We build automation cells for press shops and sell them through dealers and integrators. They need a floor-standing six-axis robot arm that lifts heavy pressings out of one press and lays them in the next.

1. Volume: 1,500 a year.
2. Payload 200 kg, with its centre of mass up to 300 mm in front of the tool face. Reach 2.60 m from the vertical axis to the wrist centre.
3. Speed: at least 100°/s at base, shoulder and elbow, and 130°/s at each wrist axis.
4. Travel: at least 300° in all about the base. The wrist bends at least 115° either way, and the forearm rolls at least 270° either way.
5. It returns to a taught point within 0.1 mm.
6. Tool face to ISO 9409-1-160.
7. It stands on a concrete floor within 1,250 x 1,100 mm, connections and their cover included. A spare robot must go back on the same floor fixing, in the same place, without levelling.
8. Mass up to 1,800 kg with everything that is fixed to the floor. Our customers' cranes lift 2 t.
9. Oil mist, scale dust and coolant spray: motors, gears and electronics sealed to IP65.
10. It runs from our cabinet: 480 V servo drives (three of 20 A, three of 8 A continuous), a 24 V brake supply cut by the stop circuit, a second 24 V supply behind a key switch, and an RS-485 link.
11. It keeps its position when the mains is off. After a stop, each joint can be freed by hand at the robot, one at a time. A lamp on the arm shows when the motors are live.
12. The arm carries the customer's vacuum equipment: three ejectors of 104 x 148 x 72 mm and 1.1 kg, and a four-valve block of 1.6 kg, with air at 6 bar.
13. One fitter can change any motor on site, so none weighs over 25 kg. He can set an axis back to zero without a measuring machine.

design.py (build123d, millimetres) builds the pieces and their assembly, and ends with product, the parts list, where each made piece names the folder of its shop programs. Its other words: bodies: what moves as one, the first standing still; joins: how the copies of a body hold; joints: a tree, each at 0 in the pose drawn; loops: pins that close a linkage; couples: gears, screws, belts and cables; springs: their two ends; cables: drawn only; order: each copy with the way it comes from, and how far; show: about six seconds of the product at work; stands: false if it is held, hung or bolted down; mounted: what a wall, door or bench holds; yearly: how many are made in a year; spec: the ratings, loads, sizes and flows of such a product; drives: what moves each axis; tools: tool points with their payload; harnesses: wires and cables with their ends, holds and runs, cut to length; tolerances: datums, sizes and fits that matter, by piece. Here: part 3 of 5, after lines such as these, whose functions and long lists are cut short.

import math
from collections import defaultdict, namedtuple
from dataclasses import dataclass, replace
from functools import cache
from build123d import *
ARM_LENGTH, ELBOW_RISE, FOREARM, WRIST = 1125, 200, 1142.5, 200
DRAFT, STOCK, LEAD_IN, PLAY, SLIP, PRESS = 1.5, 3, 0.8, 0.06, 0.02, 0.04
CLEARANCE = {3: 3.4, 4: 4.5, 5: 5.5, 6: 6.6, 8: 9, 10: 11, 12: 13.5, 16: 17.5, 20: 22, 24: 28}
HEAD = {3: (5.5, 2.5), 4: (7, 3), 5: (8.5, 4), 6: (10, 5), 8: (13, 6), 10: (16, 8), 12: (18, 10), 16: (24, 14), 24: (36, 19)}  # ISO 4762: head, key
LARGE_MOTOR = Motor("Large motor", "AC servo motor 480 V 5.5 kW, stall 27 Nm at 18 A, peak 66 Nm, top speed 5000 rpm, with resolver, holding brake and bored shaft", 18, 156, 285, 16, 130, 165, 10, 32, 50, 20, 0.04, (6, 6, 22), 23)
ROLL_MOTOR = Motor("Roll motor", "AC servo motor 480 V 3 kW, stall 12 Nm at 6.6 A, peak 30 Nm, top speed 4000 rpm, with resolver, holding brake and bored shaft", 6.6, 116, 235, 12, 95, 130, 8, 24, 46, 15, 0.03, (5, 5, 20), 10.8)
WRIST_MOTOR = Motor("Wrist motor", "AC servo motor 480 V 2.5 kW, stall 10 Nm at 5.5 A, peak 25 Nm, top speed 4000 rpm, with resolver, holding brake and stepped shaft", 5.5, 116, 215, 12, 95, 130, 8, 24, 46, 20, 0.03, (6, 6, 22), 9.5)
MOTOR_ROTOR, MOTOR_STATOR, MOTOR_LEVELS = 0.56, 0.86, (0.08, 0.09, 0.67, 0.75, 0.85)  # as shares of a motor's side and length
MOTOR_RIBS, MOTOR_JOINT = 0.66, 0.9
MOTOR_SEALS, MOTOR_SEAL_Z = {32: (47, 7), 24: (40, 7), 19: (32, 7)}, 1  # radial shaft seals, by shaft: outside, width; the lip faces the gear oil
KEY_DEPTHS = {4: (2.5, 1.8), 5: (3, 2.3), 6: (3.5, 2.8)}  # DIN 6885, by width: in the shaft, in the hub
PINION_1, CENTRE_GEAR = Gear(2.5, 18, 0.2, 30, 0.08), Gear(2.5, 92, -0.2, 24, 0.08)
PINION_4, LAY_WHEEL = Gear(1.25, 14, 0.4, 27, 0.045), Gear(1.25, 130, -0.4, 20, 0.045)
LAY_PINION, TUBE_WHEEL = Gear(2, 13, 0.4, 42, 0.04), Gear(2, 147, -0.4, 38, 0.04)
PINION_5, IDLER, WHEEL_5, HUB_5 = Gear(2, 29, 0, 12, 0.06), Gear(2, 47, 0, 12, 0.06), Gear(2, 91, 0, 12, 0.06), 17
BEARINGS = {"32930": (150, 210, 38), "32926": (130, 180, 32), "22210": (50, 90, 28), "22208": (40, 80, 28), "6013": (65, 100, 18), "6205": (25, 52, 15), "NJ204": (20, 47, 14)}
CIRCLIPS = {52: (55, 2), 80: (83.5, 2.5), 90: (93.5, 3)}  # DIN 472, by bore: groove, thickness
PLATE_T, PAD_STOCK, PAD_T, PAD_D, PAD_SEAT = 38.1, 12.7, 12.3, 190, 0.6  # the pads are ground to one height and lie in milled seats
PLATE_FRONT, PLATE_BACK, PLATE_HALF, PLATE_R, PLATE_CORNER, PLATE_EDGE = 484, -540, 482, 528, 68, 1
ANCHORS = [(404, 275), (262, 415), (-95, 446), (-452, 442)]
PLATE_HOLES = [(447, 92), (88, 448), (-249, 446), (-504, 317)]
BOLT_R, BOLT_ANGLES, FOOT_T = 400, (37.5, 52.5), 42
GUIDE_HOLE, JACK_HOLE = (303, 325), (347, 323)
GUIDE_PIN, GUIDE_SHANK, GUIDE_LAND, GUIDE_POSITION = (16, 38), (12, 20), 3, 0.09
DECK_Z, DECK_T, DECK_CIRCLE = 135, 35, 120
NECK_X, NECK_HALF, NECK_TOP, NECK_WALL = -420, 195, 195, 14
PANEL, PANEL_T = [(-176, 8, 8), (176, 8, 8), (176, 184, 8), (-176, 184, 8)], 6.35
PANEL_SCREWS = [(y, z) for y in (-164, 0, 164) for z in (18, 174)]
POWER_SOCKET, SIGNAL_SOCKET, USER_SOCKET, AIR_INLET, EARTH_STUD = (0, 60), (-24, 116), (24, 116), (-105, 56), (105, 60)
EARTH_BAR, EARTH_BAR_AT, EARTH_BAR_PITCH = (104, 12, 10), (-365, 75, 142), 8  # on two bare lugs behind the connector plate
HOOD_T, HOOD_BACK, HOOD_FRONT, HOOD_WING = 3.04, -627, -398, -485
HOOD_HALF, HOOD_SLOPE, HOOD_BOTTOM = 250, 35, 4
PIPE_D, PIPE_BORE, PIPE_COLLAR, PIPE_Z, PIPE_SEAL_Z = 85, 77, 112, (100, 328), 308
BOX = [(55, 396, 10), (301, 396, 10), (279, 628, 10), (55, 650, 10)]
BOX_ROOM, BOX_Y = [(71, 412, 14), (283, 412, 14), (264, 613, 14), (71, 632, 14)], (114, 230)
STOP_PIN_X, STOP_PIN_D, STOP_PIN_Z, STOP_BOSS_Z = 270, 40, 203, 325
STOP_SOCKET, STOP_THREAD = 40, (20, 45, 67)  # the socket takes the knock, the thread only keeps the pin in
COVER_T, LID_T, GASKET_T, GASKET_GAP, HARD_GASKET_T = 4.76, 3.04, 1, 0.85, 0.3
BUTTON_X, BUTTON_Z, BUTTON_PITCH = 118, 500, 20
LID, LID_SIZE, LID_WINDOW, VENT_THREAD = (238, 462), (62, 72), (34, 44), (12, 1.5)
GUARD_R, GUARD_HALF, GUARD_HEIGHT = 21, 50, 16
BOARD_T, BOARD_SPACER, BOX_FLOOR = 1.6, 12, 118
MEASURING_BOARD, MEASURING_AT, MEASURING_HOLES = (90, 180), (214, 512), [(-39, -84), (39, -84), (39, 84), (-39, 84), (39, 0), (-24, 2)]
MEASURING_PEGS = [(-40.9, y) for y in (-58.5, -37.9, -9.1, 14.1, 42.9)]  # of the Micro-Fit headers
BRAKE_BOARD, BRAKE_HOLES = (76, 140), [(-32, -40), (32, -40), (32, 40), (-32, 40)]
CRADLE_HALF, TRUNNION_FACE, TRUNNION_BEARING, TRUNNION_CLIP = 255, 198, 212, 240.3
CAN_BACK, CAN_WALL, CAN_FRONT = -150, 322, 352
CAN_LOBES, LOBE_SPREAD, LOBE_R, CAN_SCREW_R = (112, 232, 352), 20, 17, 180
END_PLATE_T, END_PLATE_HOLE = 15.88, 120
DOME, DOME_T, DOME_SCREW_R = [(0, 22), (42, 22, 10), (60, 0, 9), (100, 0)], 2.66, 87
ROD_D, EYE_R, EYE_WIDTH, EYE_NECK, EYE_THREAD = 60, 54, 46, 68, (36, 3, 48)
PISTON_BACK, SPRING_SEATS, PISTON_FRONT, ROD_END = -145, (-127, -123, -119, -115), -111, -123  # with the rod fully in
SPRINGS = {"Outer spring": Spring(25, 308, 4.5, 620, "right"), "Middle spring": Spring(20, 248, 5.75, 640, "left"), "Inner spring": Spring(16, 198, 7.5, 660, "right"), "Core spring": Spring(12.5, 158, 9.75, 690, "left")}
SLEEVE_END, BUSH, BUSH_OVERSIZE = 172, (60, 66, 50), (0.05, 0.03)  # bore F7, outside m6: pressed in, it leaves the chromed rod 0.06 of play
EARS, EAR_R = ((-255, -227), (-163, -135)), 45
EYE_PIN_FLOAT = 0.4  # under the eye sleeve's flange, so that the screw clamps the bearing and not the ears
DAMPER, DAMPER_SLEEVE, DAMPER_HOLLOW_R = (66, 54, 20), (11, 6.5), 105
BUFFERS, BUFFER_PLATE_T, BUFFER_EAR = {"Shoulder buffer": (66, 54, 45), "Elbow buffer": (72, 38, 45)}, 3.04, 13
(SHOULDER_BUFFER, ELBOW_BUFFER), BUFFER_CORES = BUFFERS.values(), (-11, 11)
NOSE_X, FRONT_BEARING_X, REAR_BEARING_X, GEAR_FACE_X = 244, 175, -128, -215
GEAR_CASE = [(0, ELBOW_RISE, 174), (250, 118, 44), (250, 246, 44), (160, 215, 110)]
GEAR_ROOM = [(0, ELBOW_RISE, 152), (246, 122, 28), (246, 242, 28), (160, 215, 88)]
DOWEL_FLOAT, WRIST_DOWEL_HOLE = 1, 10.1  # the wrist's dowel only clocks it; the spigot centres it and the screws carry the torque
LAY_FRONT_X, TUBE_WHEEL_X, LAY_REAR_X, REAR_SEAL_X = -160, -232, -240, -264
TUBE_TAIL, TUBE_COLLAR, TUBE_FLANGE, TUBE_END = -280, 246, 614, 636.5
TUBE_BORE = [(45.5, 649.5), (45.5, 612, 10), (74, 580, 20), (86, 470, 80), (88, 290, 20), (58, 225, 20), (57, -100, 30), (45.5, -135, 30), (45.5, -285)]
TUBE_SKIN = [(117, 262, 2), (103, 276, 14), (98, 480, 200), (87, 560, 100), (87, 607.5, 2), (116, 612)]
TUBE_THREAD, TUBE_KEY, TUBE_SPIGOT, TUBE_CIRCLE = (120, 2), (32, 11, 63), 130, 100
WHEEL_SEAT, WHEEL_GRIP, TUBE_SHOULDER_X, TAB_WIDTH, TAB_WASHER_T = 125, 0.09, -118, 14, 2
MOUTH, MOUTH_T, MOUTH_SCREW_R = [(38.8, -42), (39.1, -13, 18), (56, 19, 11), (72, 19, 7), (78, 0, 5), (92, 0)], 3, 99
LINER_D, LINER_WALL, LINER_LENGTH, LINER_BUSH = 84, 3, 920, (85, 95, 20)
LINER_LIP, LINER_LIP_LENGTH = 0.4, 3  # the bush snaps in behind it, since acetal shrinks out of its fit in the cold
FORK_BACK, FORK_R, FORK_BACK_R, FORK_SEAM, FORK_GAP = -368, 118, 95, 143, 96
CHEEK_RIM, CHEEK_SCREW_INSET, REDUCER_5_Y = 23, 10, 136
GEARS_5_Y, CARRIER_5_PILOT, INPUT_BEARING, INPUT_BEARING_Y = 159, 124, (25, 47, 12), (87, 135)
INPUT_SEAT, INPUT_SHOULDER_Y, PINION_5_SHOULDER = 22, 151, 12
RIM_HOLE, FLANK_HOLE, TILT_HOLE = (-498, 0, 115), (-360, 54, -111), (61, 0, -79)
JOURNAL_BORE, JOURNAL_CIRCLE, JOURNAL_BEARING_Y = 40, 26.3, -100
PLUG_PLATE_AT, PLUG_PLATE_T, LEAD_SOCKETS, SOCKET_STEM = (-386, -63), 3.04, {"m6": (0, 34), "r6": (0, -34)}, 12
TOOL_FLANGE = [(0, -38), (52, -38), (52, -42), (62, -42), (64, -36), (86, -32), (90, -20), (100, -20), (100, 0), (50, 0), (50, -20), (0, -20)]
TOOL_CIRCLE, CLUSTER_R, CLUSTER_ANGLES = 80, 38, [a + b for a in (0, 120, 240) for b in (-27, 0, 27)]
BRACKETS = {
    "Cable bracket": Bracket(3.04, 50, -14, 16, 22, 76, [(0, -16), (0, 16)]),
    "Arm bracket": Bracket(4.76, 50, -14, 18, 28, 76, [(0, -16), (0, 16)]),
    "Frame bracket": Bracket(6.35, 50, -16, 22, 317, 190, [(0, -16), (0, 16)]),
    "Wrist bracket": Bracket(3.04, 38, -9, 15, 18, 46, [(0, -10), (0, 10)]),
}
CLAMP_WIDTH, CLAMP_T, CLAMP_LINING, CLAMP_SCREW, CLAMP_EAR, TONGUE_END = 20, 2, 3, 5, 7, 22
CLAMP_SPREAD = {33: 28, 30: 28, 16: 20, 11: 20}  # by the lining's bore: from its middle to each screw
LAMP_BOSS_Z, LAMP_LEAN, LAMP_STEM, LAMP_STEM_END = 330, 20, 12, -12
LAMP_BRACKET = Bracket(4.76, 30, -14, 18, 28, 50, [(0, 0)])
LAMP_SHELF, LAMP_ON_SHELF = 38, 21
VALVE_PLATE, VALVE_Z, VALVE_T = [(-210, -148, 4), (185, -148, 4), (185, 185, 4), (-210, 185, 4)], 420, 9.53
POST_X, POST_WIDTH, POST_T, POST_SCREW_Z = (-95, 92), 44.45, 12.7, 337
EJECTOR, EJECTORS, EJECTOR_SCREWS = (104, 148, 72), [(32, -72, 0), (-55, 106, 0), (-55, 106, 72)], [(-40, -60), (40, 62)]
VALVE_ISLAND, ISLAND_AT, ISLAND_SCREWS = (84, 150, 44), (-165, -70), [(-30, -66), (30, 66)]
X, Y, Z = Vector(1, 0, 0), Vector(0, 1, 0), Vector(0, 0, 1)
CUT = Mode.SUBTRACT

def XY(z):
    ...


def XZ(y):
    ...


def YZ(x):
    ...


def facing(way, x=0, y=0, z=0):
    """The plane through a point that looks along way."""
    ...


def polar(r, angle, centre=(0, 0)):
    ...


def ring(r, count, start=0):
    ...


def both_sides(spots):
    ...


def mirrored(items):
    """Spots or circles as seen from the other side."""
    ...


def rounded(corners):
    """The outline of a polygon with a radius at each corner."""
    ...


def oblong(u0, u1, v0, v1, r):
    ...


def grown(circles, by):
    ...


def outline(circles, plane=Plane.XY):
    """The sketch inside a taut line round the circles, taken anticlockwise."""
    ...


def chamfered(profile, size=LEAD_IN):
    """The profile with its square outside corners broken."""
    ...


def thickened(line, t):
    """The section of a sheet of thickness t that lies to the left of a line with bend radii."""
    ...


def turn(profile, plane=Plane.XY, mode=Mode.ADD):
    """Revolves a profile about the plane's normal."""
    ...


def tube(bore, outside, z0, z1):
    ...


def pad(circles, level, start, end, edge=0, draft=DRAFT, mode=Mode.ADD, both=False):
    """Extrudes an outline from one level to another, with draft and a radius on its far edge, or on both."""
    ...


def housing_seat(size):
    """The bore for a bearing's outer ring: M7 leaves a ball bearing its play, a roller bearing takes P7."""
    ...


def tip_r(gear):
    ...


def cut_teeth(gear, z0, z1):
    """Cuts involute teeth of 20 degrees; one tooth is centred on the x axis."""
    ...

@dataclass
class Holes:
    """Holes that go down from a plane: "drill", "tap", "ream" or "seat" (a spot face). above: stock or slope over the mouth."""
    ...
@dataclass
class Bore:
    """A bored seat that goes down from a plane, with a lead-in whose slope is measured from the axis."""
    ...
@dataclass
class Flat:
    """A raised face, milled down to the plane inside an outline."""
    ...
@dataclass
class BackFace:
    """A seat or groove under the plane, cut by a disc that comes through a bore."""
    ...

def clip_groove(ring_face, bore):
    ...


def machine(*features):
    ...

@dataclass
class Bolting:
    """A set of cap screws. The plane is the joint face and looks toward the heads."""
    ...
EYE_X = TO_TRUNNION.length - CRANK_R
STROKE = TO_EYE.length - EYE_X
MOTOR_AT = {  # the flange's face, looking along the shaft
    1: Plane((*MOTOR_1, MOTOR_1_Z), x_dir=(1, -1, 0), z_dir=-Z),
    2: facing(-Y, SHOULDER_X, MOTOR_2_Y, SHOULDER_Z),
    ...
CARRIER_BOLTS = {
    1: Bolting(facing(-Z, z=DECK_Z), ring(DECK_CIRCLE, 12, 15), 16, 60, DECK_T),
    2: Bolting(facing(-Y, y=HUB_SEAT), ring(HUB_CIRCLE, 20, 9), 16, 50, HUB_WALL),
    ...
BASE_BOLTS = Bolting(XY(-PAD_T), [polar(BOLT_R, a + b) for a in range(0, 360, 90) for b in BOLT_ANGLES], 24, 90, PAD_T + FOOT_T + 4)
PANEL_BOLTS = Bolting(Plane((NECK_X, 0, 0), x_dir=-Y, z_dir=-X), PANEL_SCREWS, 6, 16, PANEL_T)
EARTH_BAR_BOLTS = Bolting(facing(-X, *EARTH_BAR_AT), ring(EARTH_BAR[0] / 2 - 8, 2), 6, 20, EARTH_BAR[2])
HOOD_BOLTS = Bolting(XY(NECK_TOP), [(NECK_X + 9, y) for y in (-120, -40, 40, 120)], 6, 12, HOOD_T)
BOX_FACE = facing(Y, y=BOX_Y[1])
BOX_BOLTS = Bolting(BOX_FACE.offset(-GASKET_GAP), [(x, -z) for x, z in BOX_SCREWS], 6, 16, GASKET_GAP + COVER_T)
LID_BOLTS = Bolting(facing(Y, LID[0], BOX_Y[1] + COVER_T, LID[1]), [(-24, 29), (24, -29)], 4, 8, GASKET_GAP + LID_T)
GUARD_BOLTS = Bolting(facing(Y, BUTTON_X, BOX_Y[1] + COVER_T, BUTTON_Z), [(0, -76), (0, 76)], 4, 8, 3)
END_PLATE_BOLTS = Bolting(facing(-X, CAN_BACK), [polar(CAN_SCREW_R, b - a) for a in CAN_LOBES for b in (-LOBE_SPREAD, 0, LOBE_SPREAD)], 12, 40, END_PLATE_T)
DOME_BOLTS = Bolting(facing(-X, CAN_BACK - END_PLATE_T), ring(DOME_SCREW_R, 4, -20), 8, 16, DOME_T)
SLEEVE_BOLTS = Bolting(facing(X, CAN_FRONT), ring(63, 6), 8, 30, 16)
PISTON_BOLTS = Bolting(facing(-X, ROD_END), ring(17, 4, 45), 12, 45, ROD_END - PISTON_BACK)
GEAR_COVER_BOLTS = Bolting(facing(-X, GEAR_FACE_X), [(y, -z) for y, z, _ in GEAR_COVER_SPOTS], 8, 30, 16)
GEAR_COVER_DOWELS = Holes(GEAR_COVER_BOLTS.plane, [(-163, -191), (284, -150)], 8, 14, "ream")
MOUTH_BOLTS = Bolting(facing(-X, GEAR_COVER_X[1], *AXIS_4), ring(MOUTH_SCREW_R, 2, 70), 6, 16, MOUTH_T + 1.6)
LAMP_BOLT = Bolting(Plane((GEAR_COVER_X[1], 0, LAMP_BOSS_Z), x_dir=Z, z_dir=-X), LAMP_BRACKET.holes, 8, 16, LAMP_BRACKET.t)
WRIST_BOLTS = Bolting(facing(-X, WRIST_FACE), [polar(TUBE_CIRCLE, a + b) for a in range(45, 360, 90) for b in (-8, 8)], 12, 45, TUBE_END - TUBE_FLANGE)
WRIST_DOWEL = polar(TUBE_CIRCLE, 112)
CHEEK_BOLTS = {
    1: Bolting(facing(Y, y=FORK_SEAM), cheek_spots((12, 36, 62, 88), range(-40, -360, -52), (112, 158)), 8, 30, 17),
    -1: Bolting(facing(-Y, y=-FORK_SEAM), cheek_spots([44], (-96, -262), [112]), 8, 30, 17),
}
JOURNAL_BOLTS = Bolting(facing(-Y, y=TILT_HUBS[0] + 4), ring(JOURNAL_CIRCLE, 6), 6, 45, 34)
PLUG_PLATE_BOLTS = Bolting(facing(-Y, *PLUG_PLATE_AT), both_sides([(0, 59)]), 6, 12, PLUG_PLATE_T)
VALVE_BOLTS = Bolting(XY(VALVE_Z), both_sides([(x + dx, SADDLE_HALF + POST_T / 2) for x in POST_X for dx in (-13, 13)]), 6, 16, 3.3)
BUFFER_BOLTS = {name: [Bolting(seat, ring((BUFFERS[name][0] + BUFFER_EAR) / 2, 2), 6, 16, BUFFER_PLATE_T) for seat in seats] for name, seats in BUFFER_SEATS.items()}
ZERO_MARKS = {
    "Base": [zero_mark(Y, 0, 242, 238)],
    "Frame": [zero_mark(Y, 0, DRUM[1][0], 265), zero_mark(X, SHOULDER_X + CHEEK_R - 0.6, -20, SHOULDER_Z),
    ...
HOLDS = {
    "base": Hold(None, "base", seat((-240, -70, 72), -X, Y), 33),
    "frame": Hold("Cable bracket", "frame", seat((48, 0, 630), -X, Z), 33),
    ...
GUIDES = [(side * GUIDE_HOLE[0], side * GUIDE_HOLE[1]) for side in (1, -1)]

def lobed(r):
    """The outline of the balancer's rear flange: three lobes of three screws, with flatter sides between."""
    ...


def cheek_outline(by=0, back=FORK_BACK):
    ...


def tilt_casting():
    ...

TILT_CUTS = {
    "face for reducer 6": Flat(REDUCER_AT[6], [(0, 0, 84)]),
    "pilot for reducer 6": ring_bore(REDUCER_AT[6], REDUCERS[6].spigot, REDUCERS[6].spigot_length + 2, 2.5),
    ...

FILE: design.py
TILT_DRILLED = [Holes(facing(-Z, *TILT_HOLE), [(0, 0)], 8, 10, "tap"), *ZERO_MARKS["Tilt housing"]]


def make_tilt_housing():
    with BuildPart() as tilt:
        add(tilt_casting())
        machine(*TILT_CUTS.values(), *TILT_DRILLED)
    return tilt.part


# ================================================================ Turned pieces
def steps(bore, start, *sections):
    """The profile of a stepped shaft or bush, from (diameter, end) of each step."""
    points = [(bore / 2, start)]
    for d, end in sections:
        points += [(d / 2, start), (d / 2, end)]
        start = end
    return points + [(bore / 2, start)]


def keyway(key, floor, middle):
    """The outline and floor of a pocket for a parallel key after DIN 6885."""
    width, _, length = key
    return [(0, side * (length - width) / 2, width / 2) for side in (1, -1)], facing(X, floor, 0, middle)


def pinion_keyway(motor):
    return keyway(motor.key, motor.seat / 2 - KEY_DEPTHS[motor.key[0]][0], motor.shaft_length - 3.5 - motor.key[2] / 2)


def hub_keyway(key, bore):
    """Its width, and the distance of its floor from the axis."""
    return key[0], bore / 2 + KEY_DEPTHS[key[0]][1]


LAY_KEY, INPUT_KEY = (6, 6, 22), (6, 6, 20)
LAY_WHEEL_Z, LAY_PINION_Z, LAY_LENGTH = 20, 46, LAY_FRONT_X - LAY_REAR_X + 2 * BEARINGS["NJ204"][2]
PINION_1_Z, PINION_4_Z, PINION_5_Z = LARGE_MOTOR.shaft_length, ROLL_MOTOR.shaft_length, GEARS_5_Y - MOTOR_AT[5].origin.Y
LAY_KEYWAY, TUBE_KEYWAY = keyway(LAY_KEY, 7.5, 29), keyway(TUBE_KEY, 55, TUBE_WHEEL_X + 37)
INPUT_KEYWAY = keyway(INPUT_KEY, INPUT_SEAT / 2 - KEY_DEPTHS[INPUT_KEY[0]][0], INPUT_SHOULDER_Y + 1.5 + INPUT_KEY[2] / 2)
TAB_SLOT = keyway((TAB_WIDTH, 0, 42), 55.3, TUBE_WHEEL_X - 9)
HUB_KEYWAYS = {"Lay wheel": hub_keyway(LAY_KEY, 22), "Tube wheel": (TUBE_KEY[0], 66.3), "Tilt wheel": hub_keyway(INPUT_KEY, INPUT_SEAT), "Pinion 5": hub_keyway(WRIST_MOTOR.key, WRIST_MOTOR.seat)}
EAR_FACE, EYE_HALF, TRUNNION_END = (EARS[1][1] - EARS[0][0]) / 2 - 2, BEARINGS["22208"][2] / 2, TRUNNION_BEARING + BEARINGS["22210"][2] + 1
ROD_FRONT = EYE_X - EYE_NECK
PISTON_STEPS = [SPRINGS["Outer spring"].outer, *(spring.outer - 2 * spring.wire - 3 for spring in SPRINGS.values())]
IDLER_HUB, IDLER_SEAT = HUB_5 + 5, housing_seat("6205") / 2
PROFILES = {name: chamfered(profile, size) for name, size, profile in [
    ("Protection pipe", 1, steps(PIPE_BORE, PIPE_Z[0], (PIPE_D - PLAY, DECK_Z - 5), (PIPE_COLLAR, DECK_Z), (PIPE_D - PLAY, PIPE_Z[1]))),
    ("Stop pin", 2, steps(0, STOP_PIN_Z - STOP_BOSS_Z, (STOP_PIN_D - PLAY, STOP_SOCKET), (16.4, STOP_THREAD[1]), STOP_THREAD[::2])),
    ("Pinion 1", 0.5, steps(0, 22, (LARGE_MOTOR.seat + LARGE_MOTOR.grip, PINION_1_Z), (2 * tip_r(PINION_1), PINION_1_Z + PINION_1.width))),
    ("Pinion 4", 0.4, steps(0, 17, (ROLL_MOTOR.seat + ROLL_MOTOR.grip, PINION_4_Z), (2 * tip_r(PINION_4), PINION_4_Z + PINION_4.width))),
    ("Pinion 5", 0.5, steps(WRIST_MOTOR.seat, PINION_5_SHOULDER, (40, PINION_5_Z), (2 * tip_r(PINION_5), PINION_5_Z + PINION_5.width))),
    ("Layshaft", 0.4, steps(0, 0, (20.01, 14), (22 + PRESS, LAY_PINION_Z - 3), (21, LAY_PINION_Z), (2 * tip_r(LAY_PINION), LAY_PINION_Z + LAY_PINION.width), (22.4, LAY_LENGTH - 14), (20.01, LAY_LENGTH))),
    ("Lay wheel", 0.5, steps(22, 14, (28, 17), (40, LAY_WHEEL_Z), (2 * tip_r(LAY_WHEEL), LAY_WHEEL_Z + LAY_WHEEL.width), (40, LAY_PINION_Z))),
    ("Tube wheel", 0.8, steps(WHEEL_SEAT, TUBE_WHEEL_X, (2 * tip_r(TUBE_WHEEL), TUBE_WHEEL_X + TUBE_WHEEL.width), (151, LAY_FRONT_X - 3), (144, LAY_FRONT_X))),
    ("Preload ring", 0.3, tube(130.2, 142, REAR_BEARING_X, TUBE_SHOULDER_X)),  # its width is picked to suit the pair of taper bearings
    ("Idler", 0.5, [(23, 0), (tip_r(IDLER), 0), (tip_r(IDLER), IDLER.width), (32, IDLER.width), (32, IDLER_HUB), (IDLER_SEAT, IDLER_HUB), (IDLER_SEAT, 2), (23, 2)]),
    ("Idler pin", 0.5, steps(CLEARANCE[8], FORK_SEAM - 5.5, (25 + PRESS, FORK_SEAM), (32, GEARS_5_Y + 2), (25, GEARS_5_Y + HUB_5 - 0.5))),
    ("Tilt wheel", 0.5, steps(INPUT_SEAT, INPUT_SHOULDER_Y - GEARS_5_Y, (2 * INPUT_SEAT, 0), (2 * tip_r(WHEEL_5), WHEEL_5.width), (2 * INPUT_SEAT, HUB_5))),
    ("Support journal", 0.8, steps(JOURNAL_BORE, 0, (65 - PLAY, 11), (65.01, 30), (74, JOURNAL_BOLTS.grip))),
    ("Tool flange", 1, TOOL_FLANGE),
    ("Piston rod", 1, [(0, ROD_END), (ROD_D / 2 - PLAY / 2, ROD_END), (ROD_D / 2 - PLAY / 2, ROD_FRONT), (EYE_THREAD[0] / 2, ROD_FRONT), (EYE_THREAD[0] / 2, ROD_FRONT - 54), (16.5, ROD_FRONT - 54), (16.5, ROD_FRONT - 62), (0, ROD_FRONT - 62)]),
    ("Piston", 1, steps(0, PISTON_BACK, *zip(PISTON_STEPS, (*SPRING_SEATS, PISTON_FRONT)))[:-1] + [(ROD_D / 2, PISTON_FRONT), (ROD_D / 2, ROD_END), (0, ROD_END)]),
    ("Guide sleeve", 0.8, steps(BUSH[1], SLEEVE_END, (84, CAN_WALL - 10), (100 - PLAY, CAN_FRONT), (146, CAN_FRONT + 16))[:-1] + [(37.5, CAN_FRONT + 16), (37.5, CAN_FRONT + 8), (BUSH[1] / 2, CAN_FRONT + 8)]),
    ("Eye pin", 0.8, steps(0, -EAR_FACE - 6, (62, -EAR_FACE), (50 - PLAY, -EYE_HALF), (40, 34))),
    ("Eye sleeve", 0.8, [(20.03, EYE_HALF), (25 - PLAY / 2, EYE_HALF), (25 - PLAY / 2, EAR_FACE + EYE_PIN_FLOAT), (31, EAR_FACE + EYE_PIN_FLOAT), (31, EAR_FACE + 6), (13, EAR_FACE + 6), (13, 45), (8.75, 45), (8.75, 35), (20.03, 35)]),
    ("Trunnion pin", 0.8, steps(0, TRUNNION_FACE - 32, (50 + PRESS, TRUNNION_FACE), (61, TRUNNION_BEARING), (50.03, TRUNNION_END))),
]}
EYE_BOLT = Bolting(XY(34), [(0, 0)], 16, 35, 11)
PULLER_HOLE = Holes(XY(TRUNNION_END), [(0, 0)], 16, 24, "tap")
TOMMY_HOLE = Holes(facing(X, STOP_PIN_D / 2, 0, -85), [(0, 0)], 8, STOP_PIN_D, through=True)
TOOL_AT, JOURNAL_AT, TUBE_AT = facing(X, WRIST), JOURNAL_BOLTS.plane, facing(X, -FOREARM)
TOOL_HOLES = {
    "tool screws": Holes(XY(0), [polar(TOOL_CIRCLE, a) for a in range(0, 360, 30) if a != 180], 12, 18, "tap"),
    "dowel hole": Holes(XY(0), [polar(TOOL_CIRCLE, 180)], 12, 15, "ream"),
    "room for the screw heads": Holes(XY(-20), ring(31, 3), 50, 0, "seat", above=21),
    "screws of carrier 6": CARRIER_BOLTS[6].clear().seen_from(TOOL_AT),
}
DRILLED = {
    "Support journal": [JOURNAL_BOLTS.clear().seen_from(JOURNAL_AT)],
    "Piston": [PISTON_BOLTS.clear().seen_from(facing(X)), Holes(XY(PISTON_FRONT), ring(50, 4), 20, PISTON_FRONT - PISTON_BACK, through=True)],
    "Tube shaft": [hole.from_behind().seen_from(TUBE_AT) for hole in (WRIST_BOLTS.clear(1), Holes(WRIST_BOLTS.clear().plane, [WRIST_DOWEL], WRIST_DOWEL_HOLE, WRIST_BOLTS.grip, "ream", True, 1))],
    "Tool flange": [mark.seen_from(TOOL_AT) for mark in ZERO_MARKS["Tool flange"]],
}
DRILLED["Tube shaft"] += [mark.seen_from(TUBE_AT) for mark in ZERO_MARKS["Tube shaft"]]


def turned(name, *holes):
    with BuildPart() as piece:
        turn(PROFILES[name])
        if holes:
            machine(*holes)
    return piece.part


def gear_wheel(name, gear, start, pocket=None):
    with BuildPart() as wheel:
        turn(PROFILES[name])
        cut_teeth(gear, start, start + gear.width)
        if name in HUB_KEYWAYS:
            width, top = HUB_KEYWAYS[name]
            Box(top, width, 1000, align=(Align.MIN, Align.CENTER, Align.CENTER), mode=CUT)
        if pocket:
            extrude(outline(*pocket), 6, dir=X, mode=CUT)
    return wheel.part


def make_protection_pipe():
    return turned("Protection pipe")


def make_stop_pin():
    return turned("Stop pin", TOMMY_HOLE)


def make_pinion_1():
    return gear_wheel("Pinion 1", PINION_1, PINION_1_Z, pinion_keyway(LARGE_MOTOR))


def make_pinion_4():
    return gear_wheel("Pinion 4", PINION_4, PINION_4_Z, pinion_keyway(ROLL_MOTOR))


def make_pinion_5():
    return gear_wheel("Pinion 5", PINION_5, PINION_5_Z)


def make_layshaft():
    return gear_wheel("Layshaft", LAY_PINION, LAY_PINION_Z, LAY_KEYWAY)


def make_lay_wheel():
    return gear_wheel("Lay wheel", LAY_WHEEL, LAY_WHEEL_Z)


def make_tube_wheel():
    return gear_wheel("Tube wheel", TUBE_WHEEL, TUBE_WHEEL_X)


def make_idler():
    with BuildPart() as idler:
        add(gear_wheel("Idler", IDLER, 0))
        machine(clip_groove(XY(HUB_5), 52))
    return idler.part


def make_tilt_wheel():
    return gear_wheel("Tilt wheel", WHEEL_5, 0)


def make_preload_ring():
    return turned("Preload ring")


def make_idler_pin():
    return turned("Idler pin")


def make_support_journal():
    return turned("Support journal", *DRILLED["Support journal"])


def make_tool_flange():
    return turned("Tool flange", *TOOL_HOLES.values(), *DRILLED["Tool flange"])


def make_piston_rod():
    return turned("Piston rod", PISTON_BOLTS.tapped().seen_from(facing(X)))


def make_piston():
    return turned("Piston", *DRILLED["Piston"])


def make_guide_sleeve():
    return turned("Guide sleeve", SLEEVE_BOLTS.clear().seen_from(facing(X)))


def make_eye_pin():
    return turned("Eye pin", EYE_BOLT.tapped())


def make_eye_sleeve():
    return turned("Eye sleeve")


def make_trunnion_pin():
    return turned("Trunnion pin", PULLER_HOLE)


EYE_END = EYE_NECK + EYE_THREAD[2]
EYE_SHANK = [(0, EYE_END), (16, EYE_END), (18, EYE_END - 2), (18, EYE_NECK + 6), (15.8, EYE_NECK + 6), (15.8, EYE_NECK), (34, EYE_NECK)]
EYE_CUTS = {
    "first side": Flat(facing(X, EYE_WIDTH / 2), [(0, 0, EYE_R + 1)], STOCK + 1),
    "bearing seat": Bore(facing(X, EYE_WIDTH / 2), housing_seat("22208"), EYE_WIDTH / 2 + EYE_HALF, above=STOCK + 1),
    "circlip groove": clip_groove(facing(X, EYE_HALF), 80),
}
EYE_GREASE = Holes(facing(-Y, y=-EYE_R), [(0, 0)], 6, EYE_R - BEARINGS["22208"][1] / 2, "tap", True)


@cache
def eye_casting():
    with BuildPart() as eye:
        turn([(0, 40), (19, 40), (19, 60.5), (29, 64), (29, EYE_NECK + 2), (21, EYE_NECK + STOCK), (21, EYE_END + 2), (0, EYE_END + 3.5)])
        turn([(0, -EYE_WIDTH / 2 - 1), (EYE_R - 1, -EYE_WIDTH / 2 - 1, 5), (EYE_R, 0), (EYE_R - 1, EYE_WIDTH / 2 + STOCK, 5), (0, EYE_WIDTH / 2 + STOCK)], facing(X))
        turn([(0, -30), (37, -30), (36, 0), (37, 30), (0, 30)], facing(X), CUT)
    return eye.part


def make_rod_eye():
    with BuildPart() as eye:
        add(eye_casting())
        turn(EYE_SHANK + [(34, EYE_END + 10), (0, EYE_END + 10)], mode=CUT)
        machine(*EYE_CUTS.values(), EYE_GREASE)
    return eye.part


TUBE_REAR = chamfered(steps(80, TUBE_TAIL, (110, -254), (TUBE_THREAD[0], -236), (116.8, -231), (WHEEL_SEAT + WHEEL_GRIP, -158), (130 + PRESS, TUBE_SHOULDER_X), (140, 173), (150 + PRESS, FRONT_BEARING_X + 38), (180, TUBE_COLLAR), (228, 270)))
TUBE_FRONT = steps(80, TUBE_FLANGE - 9, (179, TUBE_FLANGE))[:-1] + [(113, TUBE_FLANGE)] + chamfered(steps(80, 0, (226, TUBE_END), (TUBE_SPIGOT - PLAY, TUBE_END + 8)))[4:]
LINER_SEAT = Bore(XY(TUBE_END + 8), LINER_BUSH[1] - 2 * LINER_LIP, LINER_BUSH[2] + 2)
LINER_RECESS = BackFace(LINER_SEAT.plane.offset(-LINER_LIP_LENGTH), LINER_BUSH[1], LINER_SEAT.d, LINER_SEAT.depth - LINER_LIP_LENGTH)


@cache
def tube_casting():
    rear = [(59, TUBE_TAIL - STOCK), (66, -250), (73, -130), (73, 166, 4), (78, 170), (78, 207, 4), (93, 210), (93, 239, 4), (117, 244)]
    front = [(116, TUBE_END + 2), (68, TUBE_END + 9.5)]
    with BuildPart() as shaft:
        turn(rear + TUBE_SKIN + front + TUBE_BORE)
        pad(oblong(-24, 24, 330, 450, 6), YZ, 90, 103, edge=2, draft=10)
    return shaft.part


def make_tube_shaft():
    with BuildPart() as chips:
        for profile, span in ((TUBE_REAR, (TUBE_TAIL - 10, 268)), (TUBE_FRONT, (TUBE_FLANGE - 8, TUBE_END + 20))):
            turn(tube(84, 260, *span))
            turn(profile, mode=CUT)
    with BuildPart() as shaft:
        add(tube_casting())
        add(chips.part, mode=CUT)
        extrude(outline(*TUBE_KEYWAY), 10, dir=X, mode=CUT)
        extrude(outline(*TAB_SLOT), 10, dir=X, mode=CUT)
        machine(LINER_SEAT, LINER_RECESS, *DRILLED["Tube shaft"])
    return shaft.part


# ================================================================ Pieces of plate and sheet
def discs(spots, d):
    return [[(u, v, d / 2)] for u, v in spots]


def panel(size, r, at=(0, 0)):
    return oblong(at[0] - size[0] / 2, at[0] + size[0] / 2, at[1] - size[1] / 2, at[1] + size[1] / 2, r)


def on_cover(spots, at):
    return [(at[0] + u, -at[1] + v) for u, v in spots]


def floor_plate_outline():
    front, side = (math.sqrt((PLATE_R - 9) ** 2 - (edge - 10) ** 2) for edge in (PLATE_FRONT, PLATE_HALF))
    half = [(PLATE_FRONT - 10, front, 10), (0, 0, PLATE_R), (side, PLATE_HALF - 10, 10), (PLATE_BACK + PLATE_CORNER + 4, PLATE_HALF - 10, 10), (PLATE_BACK + 10, PLATE_HALF - PLATE_CORNER - 4, 10)]
    return half + mirrored(half)


BUTTONS = [(0, BUTTON_PITCH * (k - 2.5)) for k in range(6)]
SOCKET_SCREWS = {"Power socket": [(u, v) for u in (-65, 65) for v in (-16, 16)], "Signal socket": ring(20, 4, 45)}
PANEL_FACE = PANEL_BOLTS.plane.offset(PANEL_T)
SOCKET_BOLTS = Bolting(PANEL_FACE, [(at[0] + u, at[1] + v) for name, at in (("Power socket", POWER_SOCKET), ("Signal socket", SIGNAL_SOCKET), ("Signal socket", USER_SOCKET)) for u, v in SOCKET_SCREWS[name]], 4, 10, 4)
EARTH_BOLT = Bolting(Plane(PANEL_BOLTS.plane.location * Pos(*EARTH_STUD) * Rot(180, 0, 0)), [(0, 0)], 6, 10, 3.65)  # it clamps the ring terminal between two toothed washers, which aren't drawn
VALVE_TOP = XY(VALVE_Z + VALVE_T)
EJECTOR_BOLTS = [Bolting(VALVE_TOP, [(x + u, y + v) for u, v in EJECTOR_SCREWS], 6, length, z + EJECTOR[2] - 2) for (x, y, z), length in ((EJECTORS[0], 80), (EJECTORS[2], 150))]
ISLAND_BOLTS = Bolting(VALVE_TOP, [(ISLAND_AT[0] + u, ISLAND_AT[1] + v) for u, v in ISLAND_SCREWS], 6, 55, VALVE_ISLAND[2])
PAD_CENTRE = polar(BOLT_R, BOLT_ANGLES[1] - 45)
PAD_SEATS = {f"seat of pad {k}": Bore(facing(Z, *spot, PLATE_T - PAD_SEAT), PAD_D + 2, 0, 0, fit=False) for k, spot in enumerate(ring(PAD_CENTRE[0], 4, 45), 1)}
PAD_GUIDE = tuple(Vector(GUIDE_HOLE).rotate(Axis.Z, -45) - X * PAD_CENTRE[0])[:2]
PIN_SEATS = Holes(XY(PLATE_T - PAD_SEAT), GUIDES, GUIDE_SHANK[0], GUIDE_SHANK[1] + 3, "ream")
PLATE_DRAINS = Holes(XY(PLATE_T), ring(260, 8, 22.5), CLEARANCE[8], PLATE_T, through=True)  # they also hold the plate on the mill
Sheet = namedtuple("Sheet", "t outline windows drilled", defaults=[()])

SHEETS = {
    "Floor plate": Sheet(PLATE_T, floor_plate_outline(), [], [Holes(XY(PLATE_T), both_sides(ANCHORS + PLATE_HOLES), 22, PLATE_T, through=True), Holes(XY(PLATE_T), BASE_BOLTS.spots, 24, PLATE_T, "tap", True), PLATE_DRAINS]),
    "Foot pad": Sheet(PAD_T, [(0, 0, PAD_D / 2)], discs(both_sides([(0, PAD_CENTRE[1])]), CLEARANCE[24]) + discs([PAD_GUIDE], CLEARANCE[GUIDE_PIN[0]])),
    "Connector plate": Sheet(PANEL_T, rounded(PANEL), [panel((113, 36), 3, POWER_SOCKET), *discs([SIGNAL_SOCKET, USER_SOCKET], 27), *discs(PANEL_SCREWS, CLEARANCE[6]), *discs([AIR_INLET], 20.5)],
                             [SOCKET_BOLTS.tapped(PANEL_T).seen_from(PANEL_BOLTS.plane), EARTH_BOLT.tapped(PANEL_T).seen_from(PANEL_BOLTS.plane)]),
    "Board cover": Sheet(COVER_T, rounded([(x, -z, r) for x, z, r in BOX]), [*discs(BOX_BOLTS.spots, CLEARANCE[6]), *discs(on_cover(BUTTONS, (BUTTON_X, BUTTON_Z)), 10), *discs(on_cover(BRAKE_HOLES, (BUTTON_X, BUTTON_Z)), CLEARANCE[4]), panel(LID_WINDOW, 4, (LID[0], -LID[1]))],
                         [bolts.tapped(COVER_T).seen_from(BOX_FACE) for bolts in (LID_BOLTS, GUARD_BOLTS)]),
    **{f"{name} plate": Sheet(BUFFER_PLATE_T, panel((length + 2 * BUFFER_EAR, width + 2), 6), discs(BUFFER_BOLTS[name][0].spots, CLEARANCE[6])) for name, (length, width, _) in BUFFERS.items()},
    "Service lid": Sheet(LID_T, panel(LID_SIZE, 6), discs(LID_BOLTS.spots, CLEARANCE[4]) + discs([(0, 0)], VENT_THREAD[0] + 0.2)),
    "Plug plate": Sheet(PLUG_PLATE_T, rounded([(7, 66, 5), (-7, 66, 5), (-15, 40, 5), (-15, -40, 5), (-7, -66, 5), (7, -66, 5), (15, -40, 5), (15, 40, 5)]), discs(PLUG_PLATE_BOLTS.spots, CLEARANCE[6]) + discs(LEAD_SOCKETS.values(), 20.5)),
    "End plate": Sheet(END_PLATE_T, mirrored(lobed(LOBE_R)), discs([(0, 0)], END_PLATE_HOLE), [h.seen_from(END_PLATE_BOLTS.plane) for h in (END_PLATE_BOLTS.clear(), DOME_BOLTS.tapped(END_PLATE_T))]),
    "Gear cheek gasket": Sheet(GASKET_T, cheek_outline(-0.5), [cheek_outline(1 - CHEEK_RIM), *discs(CHEEK_BOLTS[1].spots, CLEARANCE[8])]),
    "Cable cheek gasket": Sheet(GASKET_T, cheek_outline(-0.5), [cheek_outline(1 - CHEEK_RIM), *discs(CHEEK_BOLTS[-1].spots, CLEARANCE[8])]),
    "Gear cover gasket": Sheet(HARD_GASKET_T, mirrored(grown(GEAR_CASE, -0.5)), [mirrored(grown(GEAR_ROOM, 1)), *discs(GEAR_COVER_BOLTS.spots + GEAR_COVER_DOWELS.spots, CLEARANCE[8])]),
    "Board cover gasket": Sheet(GASKET_T, mirrored(rounded(BOX)), [mirrored(rounded(BOX_ROOM)), *discs(BOX_BOLTS.spots, CLEARANCE[6])]),
    "Lid gasket": Sheet(GASKET_T, panel(LID_SIZE, 6), [panel(LID_WINDOW, 4), *discs(LID_BOLTS.spots, CLEARANCE[4])]),
    "Valve plate": Sheet(VALVE_T, rounded(VALVE_PLATE), [], [h.seen_from(XY(VALVE_Z)) for h in (VALVE_BOLTS.clear(7), VALVE_BOLTS.seats(7), *(b.tapped(VALVE_T) for b in (*EJECTOR_BOLTS, ISLAND_BOLTS)))]),
}
POST = oblong(-POST_WIDTH / 2, POST_WIDTH / 2, -11, VALVE_Z - POST_SCREW_Z, 0)
POST_HOLES = [Holes(XY(POST_T), [(0, 0)], CLEARANCE[10], POST_T, through=True), Holes(XY(POST_T), [(-14, 9), (14, 9)], 5, POST_T, through=True),
              Holes(facing(Y, 0, VALVE_Z - POST_SCREW_Z, POST_T / 2), [(-13, 0), (13, 0)], 6, 15, "tap")]


def flat_sketch(sheet):
    return outline(sheet.outline).cut(*map(outline, sheet.windows)) if sheet.windows else outline(sheet.outline)


def flat_piece(name):
    sheet = SHEETS[name]
    with BuildPart() as piece:
        extrude(flat_sketch(sheet), sheet.t, dir=Z)
        if sheet.drilled:
            machine(*sheet.drilled)
    return piece.part


def make_floor_plate():
    with BuildPart() as plate:
        add(flat_piece("Floor plate"))
        chamfer(plate.faces().sort_by(Axis.Z)[-1].outer_wire().edges(), PLATE_EDGE)
        machine(*PAD_SEATS.values(), PIN_SEATS)
    return plate.part


def make_foot_pad():
    return flat_piece("Foot pad")


def make_connector_plate():
    return flat_piece("Connector plate")


def make_board_cover():
    return flat_piece("Board cover")


def make_service_lid():
    return flat_piece("Service lid")


def make_plug_plate():
    return flat_piece("Plug plate")


def make_shoulder_buffer_plate():
    return flat_piece("Shoulder buffer plate")


def make_elbow_buffer_plate():
    return flat_piece("Elbow buffer plate")


def make_end_plate():
    return flat_piece("End plate")


def make_gear_cheek_gasket():
    return flat_piece("Gear cheek gasket")


def make_cable_cheek_gasket():
    return flat_piece("Cable cheek gasket")


def make_gear_cover_gasket():
    return flat_piece("Gear cover gasket")


def make_board_cover_gasket():
    return flat_piece("Board cover gasket")


def make_lid_gasket():
    return flat_piece("Lid gasket")


def make_valve_plate():
    return flat_piece("Valve plate")


def make_post():
    with BuildPart() as post:
        extrude(outline(POST), POST_T, dir=Z)
        machine(*POST_HOLES)
    return post.part


def bracket_line(size):
    return [(size.heel, 0), (size.knee, 0, 2 * size.t), (size.knee, size.rise, size.t), (size.reach, size.rise)]


def tongue_holes(name):
    size, spreads = BRACKETS[name], sorted({CLAMP_SPREAD[hold.bore] for hold in HOLDS.values() if hold.bracket == name})
    return Holes(XY(size.rise + size.t), both_sides([(size.reach - TONGUE_END / 2, v) for v in spreads]), CLAMP_SCREW, size.t, "tap", True)


def bracket_outline(name, end):
    """A strip from the heel to end, widened there for the clamp."""
    size, wide = BRACKETS[name], max(v for _, v in tongue_holes(name).spots) + CLAMP_EAR
    half = [(end, wide, 3), (end - TONGUE_END, wide, 3), (end - TONGUE_END, size.width / 2, 2), (size.heel, size.width / 2, 3)]
    return rounded(half + mirrored(half))


def bracket_piece(name):
    size = BRACKETS[name]
    with BuildPart() as bracket:
        extrude(outline(rounded(thickened(bracket_line(size), size.t)), XZ(0)), size.width, both=True)
        extrude(outline(bracket_outline(name, size.reach)), size.rise + size.t, dir=Z, mode=Mode.INTERSECT)
        machine(Holes(XY(size.t), size.holes, 6 if name == "Arm bracket" else CLEARANCE[6], size.t, through=True), tongue_holes(name))
    return bracket.part


def make_cable_bracket():
    return bracket_piece("Cable bracket")


def make_arm_bracket():
    return bracket_piece("Arm bracket")


def make_frame_bracket():
    return bracket_piece("Frame bracket")


def make_wrist_bracket():
    return bracket_piece("Wrist bracket")


LAMP_CORNER = polar(LAMP_BRACKET.reach, LAMP_LEAN, (LAMP_BRACKET.knee, LAMP_BRACKET.rise))
LAMP_SEAT = Plane(Pos(LAMP_CORNER[0], 0, LAMP_CORNER[1]) * Rot(0, 90 - LAMP_LEAN, 0) * Pos(LAMP_ON_SHELF, 0, LAMP_BRACKET.t))


def make_lamp_bracket():
    size = LAMP_BRACKET
    line = [*bracket_line(size)[:3], (*LAMP_CORNER, size.t), polar(LAMP_SHELF, LAMP_LEAN - 90, LAMP_CORNER)]
    with BuildPart() as bracket:
        extrude(outline(rounded(thickened(line, size.t)), XZ(0)), size.width / 2, both=True)
        machine(Holes(XY(size.t), size.holes, CLEARANCE[LAMP_BOLT.d], size.t, through=True), Holes(LAMP_SEAT, [(0, 0)], LAMP_STEM + 0.5, size.t, through=True))
    return bracket.part


HOOD_R, WING_ANGLE, WING_LENGTH, WING_TOP = 3, 40, 76, NECK_TOP - HOOD_SLOPE - 12
HOOD_SIDE_END, HOOD_SLOPE_END = HOOD_WING - 4, NECK_X - 24
HOOD_LIP = [(HOOD_SLOPE_END, HOOD_HALF - HOOD_SLOPE - 2), (NECK_X, NECK_HALF - 4), (HOOD_FRONT, NECK_HALF - 12)]


def make_hood():
    knee, eave = NECK_TOP - HOOD_SLOPE, HOOD_HALF - HOOD_SLOPE
    section = [(0, NECK_TOP), (eave, NECK_TOP, HOOD_R), (HOOD_HALF, knee, HOOD_R), (HOOD_HALF, HOOD_BOTTOM)]
    wing = [(HOOD_SIDE_END - 5, HOOD_HALF), (HOOD_WING, HOOD_HALF, HOOD_R), polar(WING_LENGTH, -WING_ANGLE, (HOOD_WING, HOOD_HALF))]
    slope, width = Plane((0, HOOD_HALF, knee), x_dir=X, z_dir=(0, -1, -1)), HOOD_SLOPE * math.sqrt(2)
    with BuildPart() as hood:
        extrude(outline(rounded(thickened(section, HOOD_T)), YZ(HOOD_BACK)), HOOD_SLOPE_END - HOOD_BACK, dir=X)
        extrude(outline(rounded([(HOOD_SIDE_END, -200), (HOOD_SIDE_END, 2), (HOOD_SLOPE_END, width - 2), (0, width - 2), (0, -200)]), slope), 200, both=True, mode=CUT)
        extrude(outline(rounded([(HOOD_SLOPE_END, 0), *HOOD_LIP, (HOOD_FRONT, 0)]), XY(NECK_TOP)), HOOD_T, dir=Z)
        extrude(outline(rounded(thickened(wing, HOOD_T)), XY(HOOD_BOTTOM)), WING_TOP - HOOD_BOTTOM, dir=Z)
        mirror(about=Plane.XZ)
        machine(HOOD_BOLTS.clear())
    return hood.part


def make_balancer_cover():
    with BuildPart() as cover:
        turn(thickened(DOME, DOME_T))
        machine(DOME_BOLTS.clear().seen_from(DOME_BOLTS.plane))
    return cover.part


def spring_length(name):
    return round(CAN_WALL - SPRING_SEATS[list(SPRINGS).index(name)] - STROKE, 2)


def coil_spring(name):
    spring = SPRINGS[name]
    with BuildPart() as coil:
        turn(tube(spring.outer - 2 * spring.wire, spring.outer, 0, spring_length(name)))
    return coil.part


def make_outer_spring():
    return coil_spring("Outer spring")


def make_middle_spring():
    return coil_spring("Middle spring")


def make_inner_spring():
    return coil_spring("Inner spring")


def make_core_spring():
    return coil_spring("Core spring")


def bare_board(size, holes, pegs=()):
    with BuildPart() as board:
        with BuildSketch():
            Rectangle(*size)
            with Locations(*holes):
                Circle(4.3 / 2, mode=CUT)
            for spot in pegs:
                with Locations(spot):
                    Circle(3 / 2, mode=CUT)
        extrude(amount=BOARD_T)
    return board.part


def make_measurement_board():
    return bare_board(MEASURING_BOARD, MEASURING_HOLES, MEASURING_PEGS)


def make_brake_board():
    return bare_board(BRAKE_BOARD, BRAKE_HOLES)


# ================================================================ Mouldings
def damper_block(horns=0):
    """horns: how far the two ends stand over a hollow face."""
    with BuildPart() as damper:
        pad(panel(DAMPER, 10), XY, 0, DAMPER[2] + horns, edge=4, draft=6)
        pad([(0, 0, 8.5)], XY, DAMPER[2] + horns, DAMPER_SLEEVE[1] + 1, draft=3, mode=CUT)
        turn(tube(0, DAMPER_SLEEVE[0] - 0.4, 0, 8), mode=CUT)
        if horns:
            pad([(0, DAMPER[2] + DAMPER_HOLLOW_R, DAMPER_HOLLOW_R)], XZ, -DAMPER[1], DAMPER[1], draft=0, mode=CUT)
    return damper.part


def make_damper():
    return damper_block()


def make_wrist_damper():
    return damper_block(horns=3)


def buffer_block(size, core):
    with BuildPart() as block:
        pad(panel(size, 10), XY, BUFFER_PLATE_T, size[2], edge=4, draft=3)
        for u in BUFFER_CORES:
            pad([(u, 0, core / 2)], XY, size[2], BUFFER_PLATE_T, draft=0.5, mode=CUT)
    return block.part


def make_shoulder_buffer():
    return buffer_block(SHOULDER_BUFFER, core=12.5)


def make_elbow_buffer():
    return buffer_block(ELBOW_BUFFER, core=8)


def make_cable_mouth():
    with BuildPart() as mouth:
        turn(thickened(MOUTH, MOUTH_T))
        for u, v in MOUTH_BOLTS.spots:
            pad([(u, v, 9)], XY, 0, MOUTH_T, draft=0)
            pad([(0.92 * u, 0.92 * v, 8.5)], XY, 0, MOUTH_T, draft=0)
            pad([(u, v, CLEARANCE[6] / 2)], XY, 0, MOUTH_T, draft=0, mode=CUT)
    return mouth.part


def make_tube_liner():
    with BuildPart() as liner:
        turn(tube(LINER_D - 2 * LINER_WALL, LINER_D, 0, LINER_LENGTH))
    return liner.part


def guard_outline(r, half=GUARD_HALF):
    return [(0, half, r), (0, -half, r)]


def make_button_guard():
    with BuildPart() as guard:
        pad(guard_outline(GUARD_R + 6, GUARD_HALF + 6), XY, 0, GUARD_BOLTS.grip)
        pad(guard_outline(GUARD_R), XY, 0, GUARD_HEIGHT, edge=1)
        pad(guard_outline(GUARD_R - 2.6), XY, GUARD_HEIGHT, 0, mode=CUT)
        for spot in discs(GUARD_BOLTS.spots, CLEARANCE[4]):
            pad(spot, XY, 0, GUARD_BOLTS.grip, draft=0, mode=CUT)
    return guard.part


# ================================================================ Bought pieces
def round_piece(profile, *holes):
    with BuildPart() as piece:
        turn(profile)
        if holes:
            machine(*holes)
    return piece.part


def hexagon(across_flats):
    return rounded(ring(across_flats / math.sqrt(3), 6))


def cap_screw(d, length):
    head, key = HEAD[d]
    with BuildPart() as screw:
        turn([(0, -length), (d / 2 - 0.6, -length), (d / 2, 0.6 - length), (d / 2, 0), (head / 2, 0), (head / 2, 0.9 * d), (head / 2 - 0.1 * d, d), (0, d)])
        extrude(outline(hexagon(key), XY(0.45 * d)), d, dir=Z, mode=CUT)
    return screw.part


def hexagon_piece(across_flats, z0, z1, bore=0, *rounds):
    with BuildPart() as piece:
        extrude(outline(hexagon(across_flats), XY(z0)), z1 - z0, dir=Z)
        for d, start, end in rounds:
            turn(tube(0, d, start, end))
        if bore:
            turn(tube(0, bore, -200, 200), mode=CUT)
    return piece.part


def oil_plug():
    with BuildPart() as plug:
        turn(chamfered(steps(0, -10, (16, 0), (22, 4))))
        extrude(outline(hexagon(8), XY(-2)), 6, dir=Z, mode=CUT)
    return plug.part


def taper_plug():
    with BuildPart() as plug:
        turn(chamfered(tube(0, 8, -8, 0), 0.5))
        extrude(outline(hexagon(4), XY(-4)), 4, dir=Z, mode=CUT)
    return plug.part


def board_spacer(stud):
    with BuildPart() as spacer:
        add(hexagon_piece(7, 0, BOARD_SPACER, 0, *[(4, -6, 0)] * stud))
        turn(tube(0, 4, 3 * stud, BOARD_SPACER), mode=CUT)
    return spacer.part


def o_ring(bore, cord):
    with BuildPart() as seal:
        Torus((bore + cord) / 2, cord / 2)
    return seal.part


def lip_seal(bore, outside, width):
    r, R = bore / 2, outside / 2 + 0.15
    return round_piece([(r + 1, 0), (R, 0), (R, width), (R - 2, width), (R - 2, 2.5), (r + 3, 2.5), (r + 3, width - 1), (r + 1, width - 1), (r - 0.5, width - 3)])


def bearing_ring(size, outer):
    bore, outside, width = BEARINGS[size]
    middle = bore + 0.32 * (outside - bore)
    return round_piece(chamfered(tube(middle + 0.6, outside, 0, width), 0.3) if outer else tube(bore, middle, 0, width))


def circlip(bore):
    groove, thickness = CIRCLIPS[bore]
    with BuildPart() as clip:
        turn(tube(0.87 * bore, groove, 0.05, thickness + 0.05))
        Box(bore, 0.2 * bore, 10, align=(Align.MIN, Align.CENTER, Align.CENTER), mode=CUT)
        machine(Holes(XY(thickness), both_sides([polar(0.465 * bore, 17)]), 2, thickness, through=True))
    return clip.part


def parallel_key(key):
    with BuildPart() as piece:
        extrude(outline(keyway(key, 0, 0)[0]), key[1], dir=Z)
    return piece.part


def locating_pin(diamond):
    (d, height), (shank, depth), land = GUIDE_PIN, GUIDE_SHANK, GUIDE_LAND / 2
    r = (d - SLIP) / 2
    with BuildPart() as pin:
        turn([(0, 0), (r, 0), (r, height - 8), (r - 3, height), (0, height)])
        turn(chamfered(tube(0, shank + 0.03, -depth, 2)))
        for side in (1, -1) * diamond:
            pad(rounded([(side * u, v) for u, v in ((land, -r), (d, -r), (d, r), (land, r), (0.8 * r, 0))]), XY, 0, height, draft=0, mode=CUT)
    return pin.part


def clamp_arch(bore, squeeze=0):
    r = bore / 2 + CLAMP_LINING
    return [(side * r, 2 * r + squeeze, r - 0.5) for side in (-1, 1)]


def clamp_saddle(bore):
    spread, (left, right) = CLAMP_SPREAD[bore], clamp_arch(bore)
    line = [(-spread - CLAMP_EAR, 0), (left[0], 0, 2 * CLAMP_T), left, right, (right[0], 0, 2 * CLAMP_T), (spread + CLAMP_EAR, 0)]
    with BuildPart() as saddle:
        extrude(outline(rounded(thickened(line, CLAMP_T)), YZ(0)), CLAMP_WIDTH / 2, both=True)
        machine(Holes(XY(CLAMP_T), both_sides([(0, spread)]), CLEARANCE[CLAMP_SCREW], CLAMP_T, through=True))
    return saddle.part


def clamp_lining(bore):
    """Slit along its foot, it opens to go over the bundle."""
    left, right = clamp_arch(bore, squeeze=0.6)
    with BuildPart() as lining:
        extrude(outline(rounded([(left[0], 0), left, right, (right[0], 0)]), YZ(0)), CLAMP_WIDTH / 2 + 1, both=True)
        turn(tube(0, bore, -CLAMP_WIDTH, CLAMP_WIDTH), facing(X, z=right[0]), CUT)
        Box(2 * CLAMP_WIDTH, 0.4, 4 * CLAMP_LINING, mode=CUT)
    return lining.part


def earth_bar():
    _, width, height = EARTH_BAR
    ways = [(EARTH_BAR_PITCH * (k - 3.5), 0) for k in range(8)]
    with BuildPart() as bar:
        pad(panel(EARTH_BAR, 1), XY, 0, height, draft=0)
        add([Pos(u, v, height) * cap_screw(4, 2) for u, v in ways])
        machine(Holes(XY(height), EARTH_BAR_BOLTS.spots, CLEARANCE[6], height, through=True), Holes(facing(Y, 0, width / 2, height / 2), ways, 5.5, width, through=True))
    return bar.part


def lock_nut():
    with BuildPart() as nut:
        turn([(TUBE_THREAD[0] / 2, 0), (69, 0), (77.5, 4), (77.5, 20), (TUBE_THREAD[0] / 2, 20)])
        with PolarLocations(77.5, 4):
            Box(10, 12, 50, mode=CUT)
    return nut.part


def tab_washer():
    """Its inner tab lies in the shaft's slot, and one outer tab is bent into a notch of the nut."""
    with BuildPart() as washer:
        turn(tube(TUBE_THREAD[0] + 0.2, 138, 0, TAB_WASHER_T))
        pad(oblong(55.6, 76, 1.5 - TAB_WIDTH / 2, TAB_WIDTH / 2 - 1.5, 0), XY, 0, TAB_WASHER_T, draft=0)
        pad(oblong(74, 76, 1.5 - TAB_WIDTH / 2, TAB_WIDTH / 2 - 1.5, 0), XY, 0, -6, draft=0)
        with PolarLocations(74, 18, 19, 341):
            Box(14, 10, TAB_WASHER_T, align=(Align.CENTER, Align.CENTER, Align.MIN))
    return washer.part


def motor_levels(motor):
    """Heights of the front bearing, the two ends of the stator, the rear bearing, the brake and the cover's joint."""
    return [-round(motor.length * share) for share in (*MOTOR_LEVELS, MOTOR_JOINT)]


def motor_body(motor, z0, z1):
    notch = HEAD[motor.screw][0] / 2 + 3
    pad(panel((motor.side - 2,) * 2, 0.17 * motor.side), XY, z0, z1, edge=1.5, draft=0)
    for angle in range(45, 360, 90):
        pad([(*polar(motor.circle / 2, angle), notch), (*polar(motor.side, angle), 0.36 * motor.side)], XY, z0, z1, draft=0, mode=CUT)


def motor_case(motor):
    front, _, _, rear, brake, joint = motor_levels(motor)
    ribs = -round(motor.length * MOTOR_RIBS)
    half, room, seat, spigot = motor.side / 2 - 1, MOTOR_STATOR * motor.side / 2, motor.shaft, (motor.spigot - (PLAY if motor is LARGE_MOTOR else SLIP)) / 2
    seal_d, seal_width = MOTOR_SEALS[motor.shaft]
    with BuildPart() as case:
        motor_body(motor, -motor.flange, ribs - 12)
        motor_body(motor, ribs - 12, joint)
        pad(panel((motor.side,) * 2, 0.17 * motor.side), XY, 0, -motor.flange, draft=0)
        turn([(0, 0), (spigot, 0), (spigot, 2), (spigot - 2.4, 2), (spigot - 2.4, 6), (spigot, 6), (spigot, 7.2), (spigot - LEAD_IN, 8), (0, 8)])
        with Locations((0, 0, (ribs - motor.flange) / 2 - 6)), GridLocations(2 * half, motor.side / 20, 2, 9):
            Box(5, motor.side / 45, -ribs - motor.flange - 16, mode=CUT)
        turn([(0, 8), (seat / 2 + 0.05, 8), (seat / 2 + 0.05, front + 12), (seat, front + 12), (seat, front), (room, front), (room, rear + 12), (seat, rear + 12), (seat, rear),
              (0.9 * room, rear), (0.9 * room, brake), (seat, brake), (seat, joint), (0, joint)], mode=CUT)
        turn(tube(0, seal_d, 0, seal_width), XY(MOTOR_SEAL_Z), CUT)
        machine(Holes(XY(0), ring(motor.circle / 2, 4, 45), CLEARANCE[motor.screw], motor.flange, through=True))
    return case.part


def motor_cover(motor):
    joint, screws = motor_levels(motor)[-1], [polar(0.44 * motor.side, a + 22) for a in range(0, 360, 90)]
    with BuildPart() as cover:
        motor_body(motor, joint, -motor.length)
        turn(tube(0, 0.74 * motor.side, 4 - motor.length, joint), mode=CUT)
        for u, v in screws:
            turn(tube(8.5, 11, 0, 5), facing(Z, u, v, -motor.length), CUT)
            extrude(outline(hexagon(4), facing(Z, u, v, -motor.length)), 3, dir=Z, mode=CUT)
    return cover.part


def motor_rotor(motor):
    front, start, end, rear, _, joint = motor_levels(motor)
    d, tip, floor = motor.shaft, motor.shaft_length, 0.34 * motor.shaft_length
    with BuildPart() as rotor:
        turn(steps(0, joint, (d, rear + 12), (d + 8, end + 8), (MOTOR_ROTOR * motor.side, start - 8), (d + 8, front), (d, 2)))
        if motor is WRIST_MOTOR:
            turn(chamfered(steps(0, 0, (d, PINION_5_SHOULDER), (motor.seat + motor.grip, tip)), 0.4))
            extrude(outline(*pinion_keyway(motor)), 6, dir=X, mode=CUT)
        else:
            width, top = hub_keyway(motor.key, motor.seat)
            turn(chamfered([(0, 0), (d / 2, 0), (d / 2, tip), (motor.seat / 2, tip), (motor.seat / 2, floor), (0, floor)], 0.5))
            pad(oblong(0, top, -width / 2, width / 2, 0), XY, floor, tip, draft=0, mode=CUT)
    return rotor.part


def motor_part(motor, part):
    front, start, end, rear, brake, joint = motor_levels(motor)
    d, room = motor.shaft, MOTOR_STATOR * motor.side
    return round_piece({
        "stator": steps(MOTOR_ROTOR * motor.side + 1.5, end, (room - 10, end + 10), (room, start - 10), (room - 10, start)),
        "bearing": chamfered(tube(d + PLAY, 2 * d, 0.05, 11.95)),
        "brake": chamfered(tube(d + 1, 0.9 * room, brake, rear - 1)),
        "resolver": tube(d + 1, 2 * d, joint, brake - 2),
    }[part])


def motor_seal(motor):
    return lip_seal(motor.shaft, *MOTOR_SEALS[motor.shaft])


def round_socket(d, back=0):
    """A sealed socket for a plug with a coupling nut of thread d."""
    r, top = d / 2, socket_height(d)
    with BuildPart() as socket:
        pad(panel((36, 36) if back else (d + 3, d + 3), 3), XY, 0, 4, draft=0)
        turn([(0, -back), (r + 0.5, -back), (r + 0.5, 4), (r, 4), (r, top), (0.87 * r, top), (0.87 * r, 8), (0.7 * r, 8), (0.7 * r, top - 0.5), (0, top - 0.5)])
        if back:
            machine(Holes(XY(4), SOCKET_SCREWS["Signal socket"], CLEARANCE[4], 4, through=True))
    return socket.part


def bulkhead_socket(d):
    return hexagon_piece(24, 0, 4, 0, (20, -SOCKET_STEM, 0), (d, 4, socket_height(d)))


def socket_height(d):
    return {23: 20, 17: 17, 12: 14}[d]


def block_socket(size, height, flange):
    with BuildPart() as socket:
        pad(panel(size, 2), XY, -20, height, draft=0)
        pad(panel(flange, 4), XY, 0, 4, draft=0)
        machine(Holes(XY(4), SOCKET_SCREWS["Power socket"], CLEARANCE[4], 4, through=True))
        pad(grown(panel(size, 2), -1.5), XY, height / 3, height, draft=0, mode=CUT)
    return socket.part
